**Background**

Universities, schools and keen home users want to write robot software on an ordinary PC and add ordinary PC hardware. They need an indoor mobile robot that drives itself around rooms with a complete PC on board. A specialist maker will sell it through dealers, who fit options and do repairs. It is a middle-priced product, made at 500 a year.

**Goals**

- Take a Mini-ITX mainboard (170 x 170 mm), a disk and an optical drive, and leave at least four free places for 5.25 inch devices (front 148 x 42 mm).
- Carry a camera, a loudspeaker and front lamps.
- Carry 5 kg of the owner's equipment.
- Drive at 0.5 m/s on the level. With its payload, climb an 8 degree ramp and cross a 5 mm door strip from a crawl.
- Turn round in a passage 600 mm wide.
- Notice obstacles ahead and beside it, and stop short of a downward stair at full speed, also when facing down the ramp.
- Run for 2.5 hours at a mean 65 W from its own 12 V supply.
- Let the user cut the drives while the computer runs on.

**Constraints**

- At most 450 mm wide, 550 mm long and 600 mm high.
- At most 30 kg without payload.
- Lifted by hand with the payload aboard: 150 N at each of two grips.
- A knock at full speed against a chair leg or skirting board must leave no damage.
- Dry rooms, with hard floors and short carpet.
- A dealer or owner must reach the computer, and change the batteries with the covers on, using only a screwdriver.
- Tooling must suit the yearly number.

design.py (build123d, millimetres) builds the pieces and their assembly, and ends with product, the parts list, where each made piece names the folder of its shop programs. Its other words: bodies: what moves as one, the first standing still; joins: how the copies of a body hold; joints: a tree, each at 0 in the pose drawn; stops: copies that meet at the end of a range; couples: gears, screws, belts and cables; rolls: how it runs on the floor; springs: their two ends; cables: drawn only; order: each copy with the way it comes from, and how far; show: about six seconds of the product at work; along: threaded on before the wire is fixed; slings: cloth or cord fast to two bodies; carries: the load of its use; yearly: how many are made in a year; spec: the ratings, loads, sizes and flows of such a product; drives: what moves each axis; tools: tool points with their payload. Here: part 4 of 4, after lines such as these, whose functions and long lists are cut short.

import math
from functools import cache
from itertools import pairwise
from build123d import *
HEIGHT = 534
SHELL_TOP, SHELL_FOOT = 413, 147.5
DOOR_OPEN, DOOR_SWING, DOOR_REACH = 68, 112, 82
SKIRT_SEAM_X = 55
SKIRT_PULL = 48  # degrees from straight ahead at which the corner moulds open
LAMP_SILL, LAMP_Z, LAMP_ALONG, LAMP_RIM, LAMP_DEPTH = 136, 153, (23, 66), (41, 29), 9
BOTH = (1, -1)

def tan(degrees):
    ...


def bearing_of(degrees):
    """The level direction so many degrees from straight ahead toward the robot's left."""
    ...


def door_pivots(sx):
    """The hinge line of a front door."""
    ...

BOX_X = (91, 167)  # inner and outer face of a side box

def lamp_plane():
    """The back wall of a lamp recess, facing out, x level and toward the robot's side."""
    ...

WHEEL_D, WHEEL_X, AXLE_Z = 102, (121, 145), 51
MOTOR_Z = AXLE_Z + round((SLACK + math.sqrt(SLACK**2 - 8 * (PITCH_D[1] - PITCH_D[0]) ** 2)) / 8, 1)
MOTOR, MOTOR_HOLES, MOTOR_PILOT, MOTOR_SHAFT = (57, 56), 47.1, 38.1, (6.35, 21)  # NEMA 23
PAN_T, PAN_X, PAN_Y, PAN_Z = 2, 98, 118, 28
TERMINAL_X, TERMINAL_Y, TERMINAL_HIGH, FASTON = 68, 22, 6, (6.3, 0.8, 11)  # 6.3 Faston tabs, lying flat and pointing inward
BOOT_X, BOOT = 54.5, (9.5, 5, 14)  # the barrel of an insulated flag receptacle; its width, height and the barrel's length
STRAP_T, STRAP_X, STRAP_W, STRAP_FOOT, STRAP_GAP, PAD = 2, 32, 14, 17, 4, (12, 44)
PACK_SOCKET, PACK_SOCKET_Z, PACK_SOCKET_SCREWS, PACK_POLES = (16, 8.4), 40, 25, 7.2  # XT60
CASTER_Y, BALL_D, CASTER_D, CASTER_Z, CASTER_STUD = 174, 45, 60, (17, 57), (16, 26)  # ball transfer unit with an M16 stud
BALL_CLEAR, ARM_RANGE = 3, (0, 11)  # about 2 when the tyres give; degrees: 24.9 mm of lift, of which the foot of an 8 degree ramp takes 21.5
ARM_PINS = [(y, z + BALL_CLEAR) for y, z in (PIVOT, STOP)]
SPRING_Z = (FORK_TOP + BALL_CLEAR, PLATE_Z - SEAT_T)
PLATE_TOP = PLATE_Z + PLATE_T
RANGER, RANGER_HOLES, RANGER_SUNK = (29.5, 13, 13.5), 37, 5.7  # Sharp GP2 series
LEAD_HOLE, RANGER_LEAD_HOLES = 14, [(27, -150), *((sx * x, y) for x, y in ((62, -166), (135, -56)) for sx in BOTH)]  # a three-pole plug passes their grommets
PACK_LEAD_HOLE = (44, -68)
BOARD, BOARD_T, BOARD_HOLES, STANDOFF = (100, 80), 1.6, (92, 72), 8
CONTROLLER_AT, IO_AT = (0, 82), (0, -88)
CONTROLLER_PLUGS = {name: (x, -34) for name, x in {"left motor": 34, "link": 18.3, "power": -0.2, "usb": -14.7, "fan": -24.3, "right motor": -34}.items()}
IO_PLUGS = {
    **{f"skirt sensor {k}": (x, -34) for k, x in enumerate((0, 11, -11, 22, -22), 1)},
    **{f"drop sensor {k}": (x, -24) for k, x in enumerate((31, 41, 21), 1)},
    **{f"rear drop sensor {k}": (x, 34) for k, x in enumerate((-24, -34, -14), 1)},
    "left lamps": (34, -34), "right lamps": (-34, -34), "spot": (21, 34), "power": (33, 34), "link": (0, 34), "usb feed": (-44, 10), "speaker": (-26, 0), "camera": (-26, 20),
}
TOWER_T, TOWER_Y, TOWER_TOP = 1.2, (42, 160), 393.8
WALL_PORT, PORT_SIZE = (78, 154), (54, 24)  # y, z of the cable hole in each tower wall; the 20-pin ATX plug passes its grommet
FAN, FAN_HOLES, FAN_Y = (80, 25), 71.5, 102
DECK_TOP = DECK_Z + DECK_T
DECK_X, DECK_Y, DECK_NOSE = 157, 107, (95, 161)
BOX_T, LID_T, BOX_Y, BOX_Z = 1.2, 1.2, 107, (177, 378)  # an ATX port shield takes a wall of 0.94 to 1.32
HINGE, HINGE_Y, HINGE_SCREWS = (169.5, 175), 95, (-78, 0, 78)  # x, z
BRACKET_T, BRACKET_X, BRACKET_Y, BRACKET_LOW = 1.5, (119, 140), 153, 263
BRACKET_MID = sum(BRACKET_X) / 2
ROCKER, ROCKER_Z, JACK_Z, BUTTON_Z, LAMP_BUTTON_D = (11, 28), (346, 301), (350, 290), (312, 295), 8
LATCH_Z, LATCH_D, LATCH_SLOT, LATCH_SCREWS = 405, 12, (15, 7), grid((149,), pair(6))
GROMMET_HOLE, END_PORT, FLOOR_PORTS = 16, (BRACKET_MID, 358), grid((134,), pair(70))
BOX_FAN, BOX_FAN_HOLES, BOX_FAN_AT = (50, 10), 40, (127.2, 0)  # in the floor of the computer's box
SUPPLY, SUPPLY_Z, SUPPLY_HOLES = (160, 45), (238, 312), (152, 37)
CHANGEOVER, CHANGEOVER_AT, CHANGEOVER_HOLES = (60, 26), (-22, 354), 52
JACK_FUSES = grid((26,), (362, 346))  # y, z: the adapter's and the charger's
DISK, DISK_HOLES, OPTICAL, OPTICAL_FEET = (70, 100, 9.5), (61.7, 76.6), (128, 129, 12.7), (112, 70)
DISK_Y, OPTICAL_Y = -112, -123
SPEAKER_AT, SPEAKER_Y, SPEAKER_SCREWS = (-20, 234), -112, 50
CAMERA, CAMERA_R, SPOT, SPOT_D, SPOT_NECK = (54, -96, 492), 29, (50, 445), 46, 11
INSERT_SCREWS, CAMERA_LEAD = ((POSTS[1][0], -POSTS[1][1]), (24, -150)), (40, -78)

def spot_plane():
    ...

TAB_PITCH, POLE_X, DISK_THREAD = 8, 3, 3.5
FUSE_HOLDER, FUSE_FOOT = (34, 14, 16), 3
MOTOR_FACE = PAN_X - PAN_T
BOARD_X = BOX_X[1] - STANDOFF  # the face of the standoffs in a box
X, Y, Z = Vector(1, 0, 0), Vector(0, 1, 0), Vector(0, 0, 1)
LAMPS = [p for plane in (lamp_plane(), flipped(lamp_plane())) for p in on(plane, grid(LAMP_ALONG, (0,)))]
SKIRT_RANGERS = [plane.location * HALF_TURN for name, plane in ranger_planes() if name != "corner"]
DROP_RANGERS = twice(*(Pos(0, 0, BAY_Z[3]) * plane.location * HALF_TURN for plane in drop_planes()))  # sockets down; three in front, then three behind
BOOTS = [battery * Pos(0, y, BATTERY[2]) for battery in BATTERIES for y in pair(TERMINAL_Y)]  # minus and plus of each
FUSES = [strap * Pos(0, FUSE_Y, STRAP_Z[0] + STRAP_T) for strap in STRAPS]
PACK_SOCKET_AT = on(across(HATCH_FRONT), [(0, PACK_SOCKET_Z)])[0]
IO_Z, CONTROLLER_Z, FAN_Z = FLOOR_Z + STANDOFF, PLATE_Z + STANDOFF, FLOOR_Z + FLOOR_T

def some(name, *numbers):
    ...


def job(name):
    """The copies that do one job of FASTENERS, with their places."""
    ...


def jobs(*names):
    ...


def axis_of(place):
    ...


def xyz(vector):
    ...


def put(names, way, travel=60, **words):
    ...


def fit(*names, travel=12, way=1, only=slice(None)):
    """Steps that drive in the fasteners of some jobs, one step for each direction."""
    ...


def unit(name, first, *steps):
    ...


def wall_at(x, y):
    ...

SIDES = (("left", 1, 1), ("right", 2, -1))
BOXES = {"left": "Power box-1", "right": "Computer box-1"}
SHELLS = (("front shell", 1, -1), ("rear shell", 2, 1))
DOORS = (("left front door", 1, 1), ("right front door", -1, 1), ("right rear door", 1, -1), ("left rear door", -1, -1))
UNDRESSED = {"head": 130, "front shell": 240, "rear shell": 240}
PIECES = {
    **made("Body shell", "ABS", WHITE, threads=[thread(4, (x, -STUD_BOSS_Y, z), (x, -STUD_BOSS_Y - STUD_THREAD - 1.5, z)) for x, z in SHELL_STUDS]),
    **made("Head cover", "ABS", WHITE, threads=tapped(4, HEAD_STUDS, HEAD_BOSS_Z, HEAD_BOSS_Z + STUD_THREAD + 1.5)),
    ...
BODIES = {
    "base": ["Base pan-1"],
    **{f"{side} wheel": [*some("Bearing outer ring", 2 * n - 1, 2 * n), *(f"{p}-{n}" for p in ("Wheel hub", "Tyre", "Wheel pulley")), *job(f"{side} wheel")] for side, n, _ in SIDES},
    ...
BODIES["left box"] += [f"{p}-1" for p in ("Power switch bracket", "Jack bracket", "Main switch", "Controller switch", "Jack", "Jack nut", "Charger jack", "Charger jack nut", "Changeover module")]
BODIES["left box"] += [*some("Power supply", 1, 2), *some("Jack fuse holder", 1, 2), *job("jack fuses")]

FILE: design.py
BODIES["right box"] += [f"{p}-1" for p in ("Computer switch bracket", "Reset switch", "Power button", "Disk lamp", "Mainboard", "Port shield", "Wireless adapter", "Box fan")] + jobs("box fan")

PRESSED_INTO = {
    "Base pan-1": ("hatch nuts", "bumpers nuts", "plate nuts", "guards nuts"),
    "Base plate-1": ("skirt nuts", "rails nuts", "walls nuts", "under controller"),
    "Caster bridge-1": ("bridge nuts",),
    "Deck-1": ("on deck",),
    "Board floor-1": ("under io",),
    **{BOXES[side]: (f"{side} standoffs",) for side in BOXES},
}


def floor_nuts(sy):
    return {c: p for name in ("floors nuts", "tethers nuts") for c, p in job(name).items() if p.position.Y * sy > 0}


def rail_nuts(n):
    return jobs("hinges nuts")[3 * n - 3 : 3 * n]


def strap_nuts(n):
    return jobs("straps nuts")[2 * n - 2 : 2 * n]


def skirt_at(place):
    x, y, _ = place.position
    return f"Skirt {'front' if y < 0 else 'rear'}{'' if abs(x) < SKIRT_SEAM_X else ' left' if x > 0 else ' right'}-1"


JOINS = [
    *([f"Bearing outer ring-{k}", f"Wheel hub-{(k + 1) // 2}", "press"] for k in range(1, 5)),
    *([f"Tyre-{n}", f"Wheel hub-{n}", "overmould"] for n in (1, 2)),
    *([f"Axle dowel-{n}", f"Stub axle-{n}", "press"] for n in (1, 2)),
    *([f"Pivot bush-{n}", "Caster arm-1", "press"] for n in (1, 2)),
    *([c, host, "press"] for host, names in PRESSED_INTO.items() for c in jobs(*names)),
    *([c, host, "press"] for host, sy in (("Board floor-1", -1), ("Fan floor-1", 1)) for c in floor_nuts(sy)),
    *([c, f"Hinge rail-{n}", "press"] for n in (1, 2) for c in rail_nuts(n)),
    *([c, wall_at(p.position.X, p.position.Y), "press"] for c, p in job("post nuts").items()),
    *([f"Lamp reflector-{n}", f"Skirt front {'left' if n < 3 else 'right'}-1", "glue"] for n in range(1, 5)),
    *([f"LED-{n}", f"Lamp reflector-{n}", "glue"] for n in range(1, 5)),
    *([f"Lamp lens {side}-1", f"Skirt front {side}-1", "glue"] for side, _, _ in SIDES),
    *([f"Battery pad-{k}", f"Battery strap-{(k + 1) // 2}", "glue"] for k in range(1, 5)),
    *([c, f"Battery strap-{n}", "press"] for n in (1, 2) for c in strap_nuts(n)),
    *([f"Terminal boot-{k}", f"Battery-{(k + 1) // 2}", "press"] for k in range(1, 5)),  # its spring rolls grip the tab
    ["Pack plug-1", "Pack socket-1", "press"],  # its sprung contacts hold it
    *([f"Bumper strip-{n}", f"Bumper rail-{n}", "glue"] for n in (1, 2)),
    *([c, skirt_at(p), "press"] for c, p in job("sleeves").items()),
    ["LED-5", "Spot reflector-1", "glue"],
    ["Spot reflector-1", "Head insert-1", "glue"],
    ["Visor-1", "Head cover-1", "glue"],
    *([c, wall_at(x, y), "snap"] for c, y in (("Sensor fascia-1", -1), ("Sensor fascia-2", 1), *((f"Bay blank-{n}", -1 if n < 3 else 1) for n in range(1, 5))) for x in BOTH),
    *([f"{p}-1", "Power switch bracket-1", "snap"] for p in ("Main switch", "Controller switch")),
    *([f"{p}-1", "Computer switch bracket-1", "snap"] for p in ("Reset switch", "Power button", "Disk lamp")),
    *([f"Latch body-{n}", f"Latch tab-{n}", "press"] for n in (1, 2)),  # it clinches itself into the sheet
    ["Port shield-1", "Computer box-1", "press"],  # its dimples spring into the window
    ["Wireless adapter-1", "Mainboard-1", "press"],  # it is plugged into a USB socket
    # each eye of a tether is clamped under the head of its screw
    *([f"Tether {end}-{n}", screw, "linked"] for side, n, sx in SIDES for end, sy in (("A", -sx), ("B", sx))
      for screw, place in {**job("tethers"), **job(f"{side} tethers")}.items() if place.position.X * sx > 0 < place.position.Y * sy),
]


def hinge(name, on_body, at, axis, **words):
    return {"name": name, "type": "hinge", "on": on_body, "moves": name, "at": xyz(at), "axis": xyz(axis), **words}


def pulls_off(name, way, stud, catch):
    return {"name": name, "type": "slide", "on": "base", "moves": name, "at": [0, 0, SHELL_TOP], "axis": xyz(way), "range": [0, UNDRESSED[name]], "loose": True, "holds_by": [stud, catch]}


def door_hinge(n, name, sx, sy):
    line = door_pivots(sx)
    at, axis = (Vector(sy * v.X, sy * v.Y, v.Z) for v in (line.position, line.direction * -sx))
    start = -DOOR_OPEN * (n == 1)
    return hinge(name, SHELLS[sy < 0][0], at, axis, range=[start, start + DOOR_SWING], holds_by=[f"Switch door-{n}", f"Body shell-{1 + (sy < 0)}"])


JOINTS = [
    *(hinge(f"{side} wheel", "base", (sx * WHEEL_X[0], 0, AXLE_Z), X) for side, _, sx in SIDES),
    *(hinge(f"{side} rotor", "base", (sx * MOTOR_FACE, 0, MOTOR_Z), X) for side, _, sx in SIDES),
    hinge("caster arm", "base", (0, *ARM_PINS[0]), -X, range=list(ARM_RANGE), holds_by="load"),
    {"name": "front ball", "type": "ball", "on": "caster arm", "moves": "front ball", "at": [0, -CASTER_Y, BALL_D / 2 + BALL_CLEAR], "axis": [1, 0, 0]},
    {"name": "rear ball", "type": "ball", "on": "base", "moves": "rear ball", "at": [0, CASTER_Y, BALL_D / 2], "axis": [1, 0, 0]},
    *(hinge(f"{side} box", "base", (sx * HINGE[0], 0, HINGE[1]), Y * sx, range=[0, 90], after={f"{side} latch": 90}, holds_by=[f"Latch stud-{n}", "Deck-1"]) for side, n, sx in SIDES),
    *(hinge(f"{side} latch", f"{side} box", (sx * DECK_X, 0, LATCH_Z), X * sx, holds_by=[f"Latch stud-{n}", f"Latch body-{n}"]) for side, n, sx in SIDES),
    pulls_off("head", Z, "Head stud-1", "Ball socket-9"),
    *(pulls_off(name, Y * sy, f"Shell stud-{4 * n}", f"Ball socket-{4 * n}") for name, n, sy in SHELLS),
    *(door_hinge(n, *door) for n, door in enumerate(DOORS, 1)),
]


def drive_steps(side, n, sx):
    out, first, second = X * sx, 2 * n - 1, 2 * n
    return [
        unit(f"{side} axle", f"Stub axle-{n}", put(f"Axle dowel-{n}", -out, 10)),
        put(f"@{side} axle", out),
        put(f"Axle washer-{n}", -out, 20),
        put(f"Axle nut-{n}", -out, 20),
        {"put": [f"Motor stator-{n}", f"Motor rotor-{n}"], "path": [xyz(-out * 26), [0, 0, 80]]},
        *fit("motor nuts", travel=MOTOR[1], only=slice(4 * n - 4, 4 * n)),
        *fit("motors", travel=16, only=slice(4 * n - 4, 4 * n)),
        put(f"Motor pulley-{n}", out, 30),
        put(f"Set screw, thread lock-{n}", Z, 12),
        {"put": [f"Belt-{n}"], "path": [[0, 0, 20], xyz(out * 40)]},
        unit(f"{side} wheel", f"Wheel hub-{n}",
             {"put": [f"Tyre-{n}"], "in_place": "poured"},
             put([f"Bearing outer ring-{first}", f"Bearing inner ring-{first}"], -out),
             put([f"Bearing outer ring-{second}", f"Bearing inner ring-{second}"], out),
             put(f"Wheel pulley-{n}", -out, 30),
             *fit(f"{side} wheel", travel=30)),
        put(f"@{side} wheel", out),
        {"put": [f"Axle clip-{n}"], "path": [[0, 0, 14], xyz(out * 20)]},
    ]


def caster_steps(n):
    return [put([f"Caster housing-{n}", f"Caster ball-{n}"], -Z), put(f"Caster nut-{n}", Z, 30)]


def skirt_steps(name, sx, sy, lamps=()):
    way, back = bearing_of(SKIRT_PULL * abs(sx)), lamp_plane().z_dir
    way, back = (Vector(sx * v.X, -sy * v.Y) for v in (way, back))
    inside = [put([c for c, p in job("sleeves").items() if skirt_at(p) == f"{name}-1"], -Z, 8)]
    if lamps:
        inside += [put(some("Lamp reflector", *lamps), back, 30), put(some("LED", *lamps), -back, 15), put(f"Lamp lens {name.split()[-1]}-1", way, 40)]
    return [unit(name, f"{name}-1", *inside), put(f"@{name}", way)]


def bumper_steps(side, n, sx):
    return [unit(f"{side} bumper", f"Bumper rail-{n}", put(f"Bumper strip-{n}", X * sx, 40)), put(f"@{side} bumper", X * sx, 70)]


def pack_steps():
    """The pack is built and wired on the bench, plugged in under the robot, and then lifted into the pan."""
    straps = [
        step for side, n, _ in SIDES for step in (
            unit(f"{side} strap", f"Battery strap-{n}", put(strap_nuts(n), Z, 8), put(some("Battery pad", 2 * n - 1, 2 * n), -Z, 10),
                 put(f"Fuse holder-{n}", Z, 20), *fit("fuses", only=slice(n - 1, n))),
            put(f"@{side} strap", Z, 110))]
    return [
        unit("pack", "Battery hatch-1", put("Pack socket-1", -Y, 20), *fit("pack socket"), put("Battery-1", Z, 30), put("Battery-2", Z, 80),
             put(some("Terminal boot", 1, 2, 3, 4), -X, 16), *straps, *fit("straps"), put("Pack plug-1", -Y, 12)),
        put("@pack", -Z, 115), *fit("hatch"),
    ]


def wall_steps(sx, sy):
    wall = wall_at(sx, sy)
    nuts = [c for c, p in job("post nuts").items() if wall_at(p.position.X, p.position.Y) == wall]
    grommet = f"Wall grommet-{2 * (sx < 0) + 1 + (sx * sy > 0)}"
    return [unit(wall[:-2] + str(sx), wall, put(nuts, -Z, 8), put(grommet, X * sx, 10)), put(f"@{wall[:-2]}{sx}", Z, 40)]


def floor_steps(sy):
    return [put([c for c, p in floor_nuts(sy).items() if p.position.X * sx > 0], -X * sx, 8) for sx in BOTH]


def drop_sensor_steps(name, n, sy):
    first = 3 * n - 3
    sensors = [put(f"Infrared sensor-{k + 6}", axis_of(DROP_RANGERS[k]), 20) for k in range(first, first + 3)]
    return [unit(name, f"Drop sensor carrier-{n}", *sensors, *fit("drop rangers", only=slice(2 * first, 2 * first + 6))), put(f"@{name}", Y * sy, 140)]


def box_steps(side, n, sx, *filling, first=()):
    out = X * sx
    return [
        unit(f"{side} box", BOXES[side],
             *first, *fit(f"{side} standoffs", way=-1), *fit(f"{side} grommets", f"{side} ports", way=-1),
             put(f"Side panel-{n}", out, 20), *fit(f"{side} panel"),
             put(f"Latch tab-{n}", Z, 20), *filling, *fit(f"{side} fittings", f"{side} boards"),
             put([f"Hinge moving leaf-{n}", f"Hinge fixed leaf-{n}"], -Z, 20), *fit(f"{side} leaf"),
             put(f"Box lid-{n}", -out, 20), *fit(f"{side} lid")),
        put(f"@{side} box", out, 120),
        *fit("hinges", only=slice(3 * n - 3, 3 * n)),
        put([f"Latch body-{n}", f"Latch stud-{n}"], out, 20, turn={"at": [sx * DECK_X, 0, LATCH_Z], "axis": xyz(out), "angle": 90}),
        *fit(f"{side} tethers"),
    ]


def shell_steps(name, n, sy):
    doors = [put(f"Switch door-{k}", Y * sy, 40) for k in (2 * n - 1, 2 * n)]
    sockets = [put(some(piece, *range(4 * n - 3, 4 * n + 1)), Y * sy, 15) for piece in ("Socket plate", "Ball socket")]
    return [*sockets, *fit("socket plates", only=slice(8 * n - 8, 8 * n)), unit(name, f"Body shell-{n}", put(BODIES[name][1:], -Y * sy, 15), *doors), put(f"@{name}", Y * sy, 240)]


ORDER = [
    {"put": ["Base pan-1"]}, *fit(*PRESSED_INTO["Base pan-1"]),
    unit("arm", "Caster arm-1", put("Pivot bush-1", X, 10), put("Pivot bush-2", -X, 10), *caster_steps(1)),
    put("@arm", -Y, 80),
    *(put(some("Shoulder screw", 2 * n - 1, 2 * n), -X * sx, 20) for _, n, sx in SIDES),
    *(put(some("Pivot nut", 2 * n - 1, 2 * n), X * sx, 12) for _, n, sx in SIDES),
    unit("bridge", "Caster bridge-1", *fit("bridge nuts"), *caster_steps(2)),
    put("@bridge", Y, 80), *fit("bridge"),
    *(step for side in SIDES for step in drive_steps(*side)),
    *(step for side in SIDES for step in bumper_steps(*side)), *fit("bumpers"),
    put("Caster spring-1", Z, 30),
    unit("plate", "Base plate-1", *fit("under controller", way=-1), *fit("skirt nuts", "rails nuts", "walls nuts"),
         put("Spring seat-1", -Z, 10), *fit("spring seat"), put(some("Plate grommet", *range(1, 7)), Z, 10),
         *(put(f"Infrared sensor-{n}", axis_of(p), 20) for n, p in enumerate(SKIRT_RANGERS, 1)), *fit("skirt rangers")),
    put("@plate", Z, 80), put(some("Belt guard", 1, 2), Z, 40), *fit("plate", "guards"),
    put("Motor controller board-1", Z, 20), *fit("controller"),
    *skirt_steps("Skirt front", 0, -1), *skirt_steps("Skirt rear", 0, 1),
    *skirt_steps("Skirt front left", 1, -1, (1, 2)), *skirt_steps("Skirt front right", -1, -1, (3, 4)),
    *skirt_steps("Skirt rear left", 1, 1), *skirt_steps("Skirt rear right", -1, 1), *fit("skirt"),
    *(step for side, n, sx in SIDES for step in (unit(f"{side} rail", f"Hinge rail-{n}", put(rail_nuts(n), -X * sx, 8)), put(f"@{side} rail", Z))), *fit("rails"),
    *(step for sx in BOTH for sy in BOTH for step in wall_steps(sx, sy)),
    *fit("walls", travel=TOWER_TOP - PLATE_TOP + 12),  # straight down through the holes in the top flanges
    unit("board floor", "Board floor-1", *floor_steps(-1), *fit("under io", way=-1), put("IO board-1", Z, 20), *fit("io")),
    {"put": ["@board floor"], "path": [[0, 0, 16], [0, -200, 0]]},
    unit("fan floor", "Fan floor-1", *floor_steps(1), put("Fan-1", Z, 30), put("Fan guard-1", Z, 20), *fit("fan", travel=40)),
    {"put": ["@fan floor"], "path": [[0, 0, 16], [0, 200, 0]]}, *fit("floors"),
    {"put": [*some("Tether A", 1, 2), *some("Tether B", 1, 2)], "in_place": "tied"}, *fit("tethers"),
    unit("speaker", "Speaker bracket-1", put("Speaker-1", -Y, 30), *fit("speaker")), put("@speaker", -Y, 100),
    unit("drives", "Drive carrier-1", put("Hard disk-1", -Z, 20), *fit("disk"), put("Optical drive-1", Z, 30), *fit("optical")), put("@drives", Y, 160),
    *drop_sensor_steps("front drop sensors", 1, -1), *drop_sensor_steps("rear drop sensors", 2, 1), *fit("bays"),
    put("Tower roof-1", Z, 20), put(some("Deck post", *range(1, 9)), Z, 12),
    unit("deck", "Deck-1", *fit("on deck", way=-1), put(some("Handle", 1, 2), Z, 20), *fit("handles", travel=16), put(some("Ball socket", 9, 10, 11, 12), Z, 15)),
    put("@deck", Z, 40), *fit("deck"),
    unit("insert", "Head insert-1", put("Webcam-1", Z, 70), *fit("camera"), put("Spot reflector-1", spot_plane().z_dir, 20), put("LED-5", -spot_plane().z_dir, 12)),
    put("@insert", Z, 20), *fit("insert"),
    *box_steps(*SIDES[0], put("Power switch bracket-1", -Y, 30), put("Jack bracket-1", Y, 30), put(["Main switch-1", "Controller switch-1"], -Y, 30),
               put(["Jack-1", "Charger jack-1"], Y, 20), put(["Jack nut-1", "Charger jack nut-1"], -Y, 15),
               put([*some("Power supply", 1, 2), "Changeover module-1", *some("Jack fuse holder", 1, 2)], -X, 80), *fit("jack fuses")),
    *box_steps(*SIDES[1], put("Computer switch bracket-1", -Y, 30), put(["Reset switch-1", "Power button-1", "Disk lamp-1"], -Y, 30),
               put("Box fan-1", X, 80), *fit("box fan"), put("Mainboard-1", X, 80), put("Wireless adapter-1", Y, 20), first=[put("Port shield-1", -Y, 10)]),
    *pack_steps(),
    put(["Sensor fascia-1", *some("Bay blank", 1, 2)], -Y, 70), put(["Sensor fascia-2", *some("Bay blank", 3, 4)], Y, 70),
    *(step for shell in SHELLS for step in shell_steps(*shell)),
    unit("head", "Head cover-1", put("Visor-1", Z, 110), put(some("Head stud", 1, 2, 3, 4), -Z, 15)),
    put("@head", Z, 130),
]

# Battery rail, 12 V 15 A: in the pack, each battery through its own 7.5 A fuse to the keyed socket; from its plug to the changeover module. The 3 A charger's jack joins it there, through a 5 A fuse.
# Adapter, 19 V 4.7 A: from the upper jack through a 5 A fuse to the module's other input. The module passes the higher of the two, and neither feeds the other.
# Switched rail, 11 to 19 V 15 A: from the module through one pole of the main switch to both supplies, and as a sense lead to the controller's battery gauge.
# Drive rail, 11 to 14.4 V 6.3 A: from the battery rail, ahead of the module, through the main switch's other pole and the controller switch to the motor controller, and back to the batteries' minus.
# No diode or converter lies in it, so the batteries take what the motors give back: 1 A for a laden stop downhill lifts them by less than 0.2 V. The main switch parts all loads from both sources.
# Lower supply: the 20-pin ATX lead (3.3, 5 and 12 V, 100 W) to the mainboard, which feeds disk, optical drive and the two fans in its box, and reads reset, power button and disk lamp.
# Upper supply, kept on by a link from PS_ON to ground: 12 V 0.5 A to the controller's logic and fan; 5 V 1.5 A to the IO board. When it shuts off on a low battery, the drivers are disabled too.
# The controller switch cuts the drives only. There is no brake: without current the wheels roll free.
# Motor controller: behind 6.3 A, a microstepping chopper of 2.2 A (3.1 A peak) on the four-core lead of each stepper; behind 0.5 A, logic and fan; USB from the mainboard; the link to the IO board.
# IO board: eleven three-core sensor leads to its converter, five LEDs on its lamp switch, camera and speaker on its two USB ports.
BEND, PLUG_HIGH = 3.3, 6  # least radius in diameters; where a lead enters its plug
LAMP_PLUG_PITCH = 2.5  # JST XH; each headlamp's two cores take two pins side by side
HEAVY, LIGHT, THIN = 2.6, 2.2, 1.2  # cores of 1.5, 1 and 0.14 mm2
RISER_X = 81  # leads come down between the tower walls and the boxes' lids, outside the bays


def lead(d, colour, *legs):
    """Straight runs with round corners. A leg is a body and the corners on it; between two legs the cable hangs free."""
    through = []
    for body, *corners in legs:
        points = [Vector(p) for p in corners]
        ways = [(b - a).normalized() for a, b in pairwise(points)]
        marks = [(points[0], ways[0])]
        for p, (u, v) in zip(points[1:], pairwise(ways)):
            back = BEND * d * tan(u.get_angle(v) / 2)
            marks += [(p - u * back, u), (p + v * back, v)]
        through += [[body, xyz(p), xyz(way)] for p, way in (*marks, (points[-1], ways[-1]))]
    return {"d": d, "finish": f"{colour} plastic", "through": through}


def twin(colour, body, *corners):
    """Two thin cores side by side."""
    return [lead(THIN, shade, (body, *(Vector(p) + Vector(1, 1, 1) * (k * THIN / 3) for p in corners))) for shade, k in ((colour, 1), ("black", -1))]


def rising(place, z):
    """Straight up or down from a place."""
    return [place, (*tuple(place)[:2], z)]


def controller_plug(name, z, shift=0):
    x, y, _ = Vector(CONTROLLER_AT) + Vector(CONTROLLER_PLUGS[name]) + X * shift
    return rising((x, y, CONTROLLER_Z + BOARD_T + PLUG_HIGH), z)


def io_plug(name, z, shift=0):
    x, y, _ = Vector(IO_AT) + Vector(IO_PLUGS[name]) + X * shift
    return rising((x, y, IO_Z + BOARD_T + PLUG_HIGH), z)


def out_of(place, start, length):
    """From a place on a part, backward along its axis."""
    return [(place * Pos(start) * Pos(0, 0, -s)).position for s in (0, length)]


def floor_port(sx, sy, dx, dy, z):
    """Down through a grommet in the floor of a box."""
    x, y = FLOOR_PORTS[1]
    return rising((sx * x + dx, sy * y + dy, z), BOX_Z[0] - 4)


def wall_port(sx, sy, dy, dz, x):
    """In through a tower wall."""
    return [(sx * at, sy * WALL_PORT[0] + dy, WALL_PORT[1] + dz) for at in (PAN_X, x)]


def end_port(sx, sy, dx, dz, ys):
    return [(sx * END_PORT[0] + dx, sy * y, END_PORT[1] + dz) for y in ys]


def switch_tab(sx, k, side, y, pole=0):
    return [(sx * BRACKET_MID + pole * POLE_X, at, ROCKER_Z[k] + TAB_PITCH * side) for at in (23 - BRACKET_Y, y)]


def supply_tab(k, end, side, x):
    return [(at, 63 * end, SUPPLY_Z[k] + 7 * side) for at in (BOARD_X - 11, x)]


def changeover_tab(end, side, x):
    """The inputs are at the rear, the adapter's above the batteries'; output and ground are in front."""
    return [(at, CHANGEOVER_AT[0] + 18 * end, CHANGEOVER_AT[1] + 6 * side) for at in (BOARD_X - 11, x)]


def terminal(k, pole, length):
    """Out of a boot, along its barrel. Pole 0 is minus and pole 1 plus; on the lying battery they leave toward each other, on the upright one forward."""
    way = 1 if (k, pole) == (0, 0) else -1
    return [(BOOTS[2 * k + pole] * Pos(BOOT_X, way * (BOOT[2] / 2 + s), TERMINAL_HIGH - FASTON[1] / 2)).position for s in (0, length)]


def fuse_end(k, way, length):
    """Out of the front (way = -1) or rear end of a fuse holder in the pack."""
    return [(FUSES[k] * Pos(0, 5 + FUSE_HOLDER[0] * (way > 0) + way * s, 10)).position for s in (0, length)]


def pack_pole(sx, zs):
    """Along a pole of the pack's socket and plug; minus is on the robot's left."""
    return [(PACK_SOCKET_AT * Pos(sx * PACK_POLES / 2, 0, z)).position for z in zs]


def header(y, x):
    return [(x, y, 348), (9 + BOARD_T - BOARD_X, y, 348)]


def battery_leads():
    minus, plus = ([*rising(pack_pole(sx, (-23,))[0], 60)[::-1], *pack_pole(sx, (-12,))] for sx in BOTH)
    yield lead(HEAVY, "red", ("base", *terminal(0, 1, 9), (STRAP_X, -40, 66.5), *fuse_end(0, -1, 37)[::-1]))
    yield lead(HEAVY, "red", ("base", *terminal(1, 1, 14), (44, 92, 126), (44, 60, 126), *fuse_end(1, 1, 20)[::-1]))
    yield lead(HEAVY, "red", ("base", *fuse_end(0, 1, 10), (12, 41, 111), (12, -35, 111), *plus))
    yield lead(HEAVY, "red", ("base", *fuse_end(1, -1, 32), *plus))
    yield lead(HEAVY, "black", ("base", *terminal(0, 0, 13), *minus))
    yield lead(HEAVY, "black", ("base", *terminal(1, 0, 22), (PACK_POLES / 2, 46, 104), (PACK_POLES / 2, -35, 104), *minus))
    # from the plug, a loop with 150 mm of slack lies in the front of the pan: the pack comes right out before it is unplugged
    ends = ((-1, "red", [*changeover_tab(1, -1, 114), (114, 58, 280), *floor_port(1, 1, -5, -12, 205)]), (1, "black", [*supply_tab(0, 1, -1, 135), *floor_port(1, 1, 1, -4, 200)]))
    for sx, colour, start in ends:
        (x, y), plug = PACK_LEAD_HOLE, pack_pole(sx, (24, 14))
        y, loop = y - 2 * sx, plug[0].Y + 2 * sx
        way = [*wall_port(1, -1, y + WALL_PORT[0], -3.5, x), (x, y, 118), (-55, loop, 118), (-55, loop, 96), (plug[0].X, plug[0].Y, 96 + 2 * sx)]
        yield lead(HEAVY, colour, ("left box", *start), ("base", *way, *plug))


def power_leads():
    box, held = "left box", BOX_X[1] - BOX_T - 10
    for jack_z, (y, z), side in zip(JACK_Z, JACK_FUSES, BOTH):
        plus, minus = ([(BRACKET_MID + dx, at, jack_z) for at in (BRACKET_Y - 13, 130)] for dx in (1.5, -1.5))
        inlet = y + 5 + FUSE_HOLDER[0]
        yield lead(LIGHT, "red", (box, *plus, *end_port(1, 1, 2, 1.5 * side, (118, 92)), (held, inlet + 15, z), (held, inlet, z)))
        yield lead(LIGHT, "red", (box, (held, y + 5, z), (held, y - 8, z), (132, y - 8, z), *changeover_tab(1, side, 132)[::-1]))
        yield lead(LIGHT, "black", (box, *minus, *end_port(1, 1, -2, 1.5 * side, (118, 63 + 2 * side)), *supply_tab(1, 1, -1, 128 + 2 * side)[::-1]))
    yield lead(HEAVY, "red", (box, *switch_tab(1, 0, 1, -124, -1), *end_port(1, -1, -3, -2, (114, 88)), *changeover_tab(-1, 1, 128)[::-1]))
    yield lead(LIGHT, "black", (box, *changeover_tab(-1, -1, 138), *supply_tab(1, -1, -1, 138)[::-1]))
    for k, end, turn, dx, dz in ((0, 1, 120, 0, 0), (1, -1, 112, 1, 4.5)):  # the returns of the lamps in the rockers
        yield lead(THIN, "black", (box, *switch_tab(1, k, 0, -turn), *end_port(1, -1, dx, dz, (turn, 84)), *supply_tab(1, end, -1, 123)[::-1]))
    yield lead(HEAVY, "red", (box, *switch_tab(1, 0, -1, -124, -1), *end_port(1, -1, 1, -4, (114, 96)), (132, -60, 340), (132, 63, 340), *supply_tab(1, 1, 1, 132)[::-1]))
    for colour, side, x in (("red", 1, 126), ("black", -1, 120)):
        yield lead(HEAVY, colour, (box, *supply_tab(1, 1, side, x), *supply_tab(0, 1, side, x)[::-1]))
    yield lead(THIN, "green", (box, *((BOARD_X - at, y, SUPPLY_Z[1] - 15) for at, y in ((14, -4.2), (22, -4.2), (22, 4.2), (14, 4.2)))))  # PS_ON
    yield lead(HEAVY, "yellow", (box, *changeover_tab(1, -1, 122), (122, -56, 352), *end_port(1, -1, 3.5, 0, (80, 112)), *switch_tab(1, 0, 1, -124, 1)[::-1]))
    yield lead(HEAVY, "yellow", (box, *switch_tab(1, 0, -1, -120, 1), *switch_tab(1, 1, 1, -120)[::-1]))
    to_controller = {  # ground, drives, logic and fan, battery gauge
        "black": [*supply_tab(0, 1, -1, 112), (112, -40, 225)],
        "yellow": [*switch_tab(1, 1, -1, -117), *end_port(1, -1, -2, 3, (117, 90))],
        "orange": [*supply_tab(1, -1, 1, 118), (118, -76, 280)],
        "red": [*supply_tab(0, 1, 1, 108), (108, -50, 235)],
    }
    for k, (colour, start) in enumerate(to_controller.items()):
        plug, dy = controller_plug("power", 159, 3.96 * (1.5 - k)), 3 * k - 12
        yield lead(HEAVY, colour, (box, *start, *floor_port(1, -1, -5, dy, 205)), ("base", *wall_port(1, 1, dy, 5, plug[0][0]), *plug[::-1]))
    yield lead(3.5, "red", (box, *supply_tab(1, -1, 0, 124), (124, -40, 275), (128, 70, 225), *floor_port(1, 1, 2.5, 8, 200)),
               ("base", *wall_port(1, -1, 5, 4, 33), (33, -25, 162), (33, -25, 201), *io_plug("power", 201)[::-1]))
    for k in range(4):  # the ATX lead, in four bundles of five cores
        along, z, dy = 9 * (k - 1.5), SUPPLY_Z[0] - 15, 5.6 * k
        yield lead(5.5, "black", (box, (BOARD_X - 14, along, z), (108, along, z), *floor_port(1, -1, 4, dy, z)),
                   ("base", *(wall_port(sx, 1, dy + 3, 3, 0)[0] for sx in BOTH)),
                   ("right box", *floor_port(-1, -1, -4, dy, 198)[::-1], (-116, dy - 70, 222), (-116, -58, 262 + along), (13 + BOARD_T - BOARD_X, -58, 262 + along)))


def computer_leads():
    box = "right box"
    usb = controller_plug("usb", 158)
    yield lead(3.5, "grey", (box, *header(-30, -130)[::-1], (-130, -82, 348), *floor_port(-1, -1, 4, -12, 215)), ("base", *wall_port(-1, 1, -6, 4, -usb[0][0]), *usb[::-1]))
    yield from twin("red", box, *rising((-BOX_FAN_AT[0], 24, BOX_Z[0] + BOX_T + BOX_FAN[1]), 205), (BOARD_T - BOARD_X, 24, 205))
    yield lead(4, "grey", (box, *header(66, -133)[::-1], *floor_port(-1, 1, -3, 0, 215)),
               ("base", *wall_port(-1, -1, 8, 4, 35), (-35, -25, 162), (-35, -25, 202), *io_plug("usb feed", 202)[::-1]))
    for y, dy, x, (end, z) in ((56, -2.5, -12, (DISK_Y + DISK[1] / 2, 226.5)), (46, 2.5, -22, (OPTICAL_Y + OPTICAL[1] / 2, 243))):
        yield lead(4, "red", (box, *header(y, -124 + dy)[::-1], (-124 + dy, y, 320), (-124, 70 + dy, 232), *floor_port(-1, 1, 2, dy, 205)),
                   ("base", *wall_port(-1, -1, dy - 1, 1, -x), (x, -36, 155), (x, -36, z), (x, -end, z)))
    for side, dx, dz, y, colour in ((1, 2, -2, -20, "blue"), (-1, -1, -4, -12, "white")):
        yield lead(THIN, colour, (box, *switch_tab(-1, 0, side, -124), *end_port(-1, -1, dx, dz, (116, 90)), *header(y, -134)))
    for z, turn, dx, y, colour in zip(BUTTON_Z, (120, 116), (-2.5, 2), (-4, 4), ("green", "orange")):
        for k, shade in ((1, colour), (-1, "black")):
            tab = ((0.8 * k - BRACKET_MID, -at, z + 0.4 * k) for at in (BRACKET_Y - 18, turn + k))
            yield lead(THIN, shade, (box, *tab, *end_port(-1, -1, dx + 0.8 * k, 2 + 0.4 * k, (turn + k, 90 + k)), *header(y + 1.5 * k, -134)))


def drive_leads():
    socket = (MOTOR_FACE - MOTOR[1] + 7.5, MOTOR_Z + MOTOR[0] / 2 + 3)
    for side, _, sx in SIDES:
        yield lead(4, "black", ("base", *controller_plug(f"{side} motor", socket[1]), *((sx * socket[0], y, socket[1]) for y in (30, 8))))
    yield from twin("red", "base", *controller_plug("fan", 166), *rising((8, FAN_Y + 8, FAN_Z), 166)[::-1])
    yield lead(5, "grey", ("base", *controller_plug("link", 164), (6, -15, 164), (3, -15, 210), *io_plug("link", 210)[::-1]))


def through_floor(plug, z, shift=0):
    """Up through the window in the board floor, and over to a plug."""
    end = io_plug(plug, 198, shift)[::-1]
    return [*rising((end[0][0], -150, z), 198), *end]


def sensor_leads():
    socket = RANGER[1] / 2 + 4
    for n, (place, (x, y)) in enumerate(zip(SKIRT_RANGERS, RANGER_LEAD_HOLES), 1):
        sx, start = math.copysign(1, x), rising((place * Pos(0, socket, -11)).position, 88)
        if n == 1:  # ahead of the caster and then over its arm, which rise behind it
            start[1] = Vector(start[1]) - Y * 4
            way = [*rising((x, start[1].Y, 88), 110), *rising((x, y, 110), 144)]
        elif n < 4:
            way = rising((x, y, 88), 150)
        else:
            way = [*rising((sx * 155, -30, 88), 108), *rising((x, y, 118), 142), *wall_port(sx, -1, -5, 5, 40)]
        yield lead(LIGHT, "white", ("base", *start, *way, *through_floor(f"skirt sensor {n}", 160)))
    for n, (place, x, y, colour) in enumerate(zip(DROP_RANGERS, (46, 56, 37), (-30, -34, -26), ("yellow", "red", "blue")), 1):
        (mouth, turn), z = ((place * Pos(0, socket + s, -11)).position for s in (0, 15)), 231 + 4 * n  # then back under the carrier's floor
        down = [(turn.X, y, turn.Z), *rising((RISER_X, y, turn.Z), z), (x, y, z)]
        yield lead(LIGHT, colour, ("base", mouth, turn, *down, (x, -178 + 3 * n, z), (x + 3, -178 + 3 * n, 198), *io_plug(f"drop sensor {n}", 198)[::-1]))
    for n, (place, y, z, colour) in enumerate(zip(DROP_RANGERS[3:], (30, 34, 26), (214, 210, 218), ("yellow", "red", "blue")), 1):
        mouth, turn = ((place * Pos(0, socket + s, -11)).position for s in (0, 15))
        yield lead(LIGHT, colour, ("base", mouth, turn, (turn.X, y, turn.Z), *rising((-RISER_X, y, turn.Z), z), *io_plug(f"rear drop sensor {n}", z)[::-1]))
    for n, place in enumerate(LAMPS):
        (side, _, sx), k = SIDES[n // 2], n % 2
        port = wall_port(sx, -1, -10 - 3 * k, 0, 50 - 4 * k)
        yield from twin("white", "base", *out_of(place, (0, 0, -LAMP_DEPTH - 5), 10), *port, *through_floor(f"{side} lamps", 158, (2 * k - 1) * LAMP_PLUG_PITCH))
    yield from twin("white", "base", *out_of(spot_plane().location, (0, 0, -9), 28), *rising((44, -72, 432), 378), *rising((RISER_X, -18, 378), 205), *io_plug("spot", 205)[::-1])
    yield lead(3.5, "black", ("base", *rising((*CAMERA_LEAD, CAMERA[2] - 20), 372), *rising((-RISER_X, -18, 372), 240), *io_plug("camera", 240)[::-1]))
    yield lead(3.5, "black", ("base", (-26, SPEAKER_Y, 257), *io_plug("speaker", 257)[::-1]))


CABLES = [*battery_leads(), *power_leads(), *computer_leads(), *drive_leads(), *sensor_leads()]

product = {
    "name": "White Box Robotics 914 PC-Bot, a PC-based indoor mobile robot",
    "yearly": 500,
    "pieces": PIECES,
    "bodies": BODIES,
    "joins": JOINS,
    "joints": JOINTS,
    "stops": [{"joint": "caster arm", "at": at, "between": ["Caster arm-1", "Shoulder screw-2"]} for at in ARM_RANGE],
    "couples": [{"follows": f"{side} rotor", "drive": f"{side} wheel", "between": [f"Motor pulley-{n}", f"Wheel pulley-{n}"], "belt": f"Belt-{n}"} for side, n, _ in SIDES],
    # 3.1 A give 1 N m, through 3.4 to 1; at full speed 12 V still drive 1.9 A, which is 2 N m at a wheel; 31 kg on 8 degrees ask 1.2 N m of each
    "drives": [{"joint": f"{side} wheel", "by": [f"Motor stator-{n}", f"Motor rotor-{n}"], "rated": 2, "peak": 3.2, "speed": 570, "brake": False} for side, n, _ in SIDES],
    "rolls": {"along": [0, -1, 0], "wheels": [*([f"{side} wheel", f"Tyre-{n}"] for side, n, _ in SIDES), ["rear ball.turn", "Caster ball-2"]]},
    "springs": [{"copy": "Caster spring-1", "from": ["caster arm", [0, -CASTER_Y, SPRING_Z[0]]], "to": ["base", [0, -CASTER_Y, SPRING_Z[1]]]}],
    "slings": [[f"Tether {end}-{n}", "base", f"{side} box"] for side, n, _ in SIDES for end in "AB"],
    "cables": CABLES,
    "tools": [{"on": "Deck-1", "at": [0, 0, DECK_TOP], "payload_kg": 5}],
    "carries": [{"on": ["Deck-1"], "newtons": 49}],
    "order": ORDER,
    "show": [
        {"light": True, "seconds": 0.5},
        {"move": {"left front door": -DOOR_OPEN}, "seconds": 0.5},
        {"move": {"roll": 330}, "seconds": 2},
        {"move": {"caster arm": ARM_RANGE[1]}, "seconds": 0.5},
        {"move": {"caster arm": 0}, "seconds": 0.5},
        {"move": {"roll": 100}, "seconds": 2},
    ],
    "spec": {
        "size": [391, 470, HEIGHT], "grams": 25000, "volts": 12, "watts": 65, "run_hours": 2.5,
        "loads": [{"on": handle, "newtons": 150, "way": [0, 0, 1]} for handle in some("Handle", 1, 2)],  # lifted with its payload
    },
}
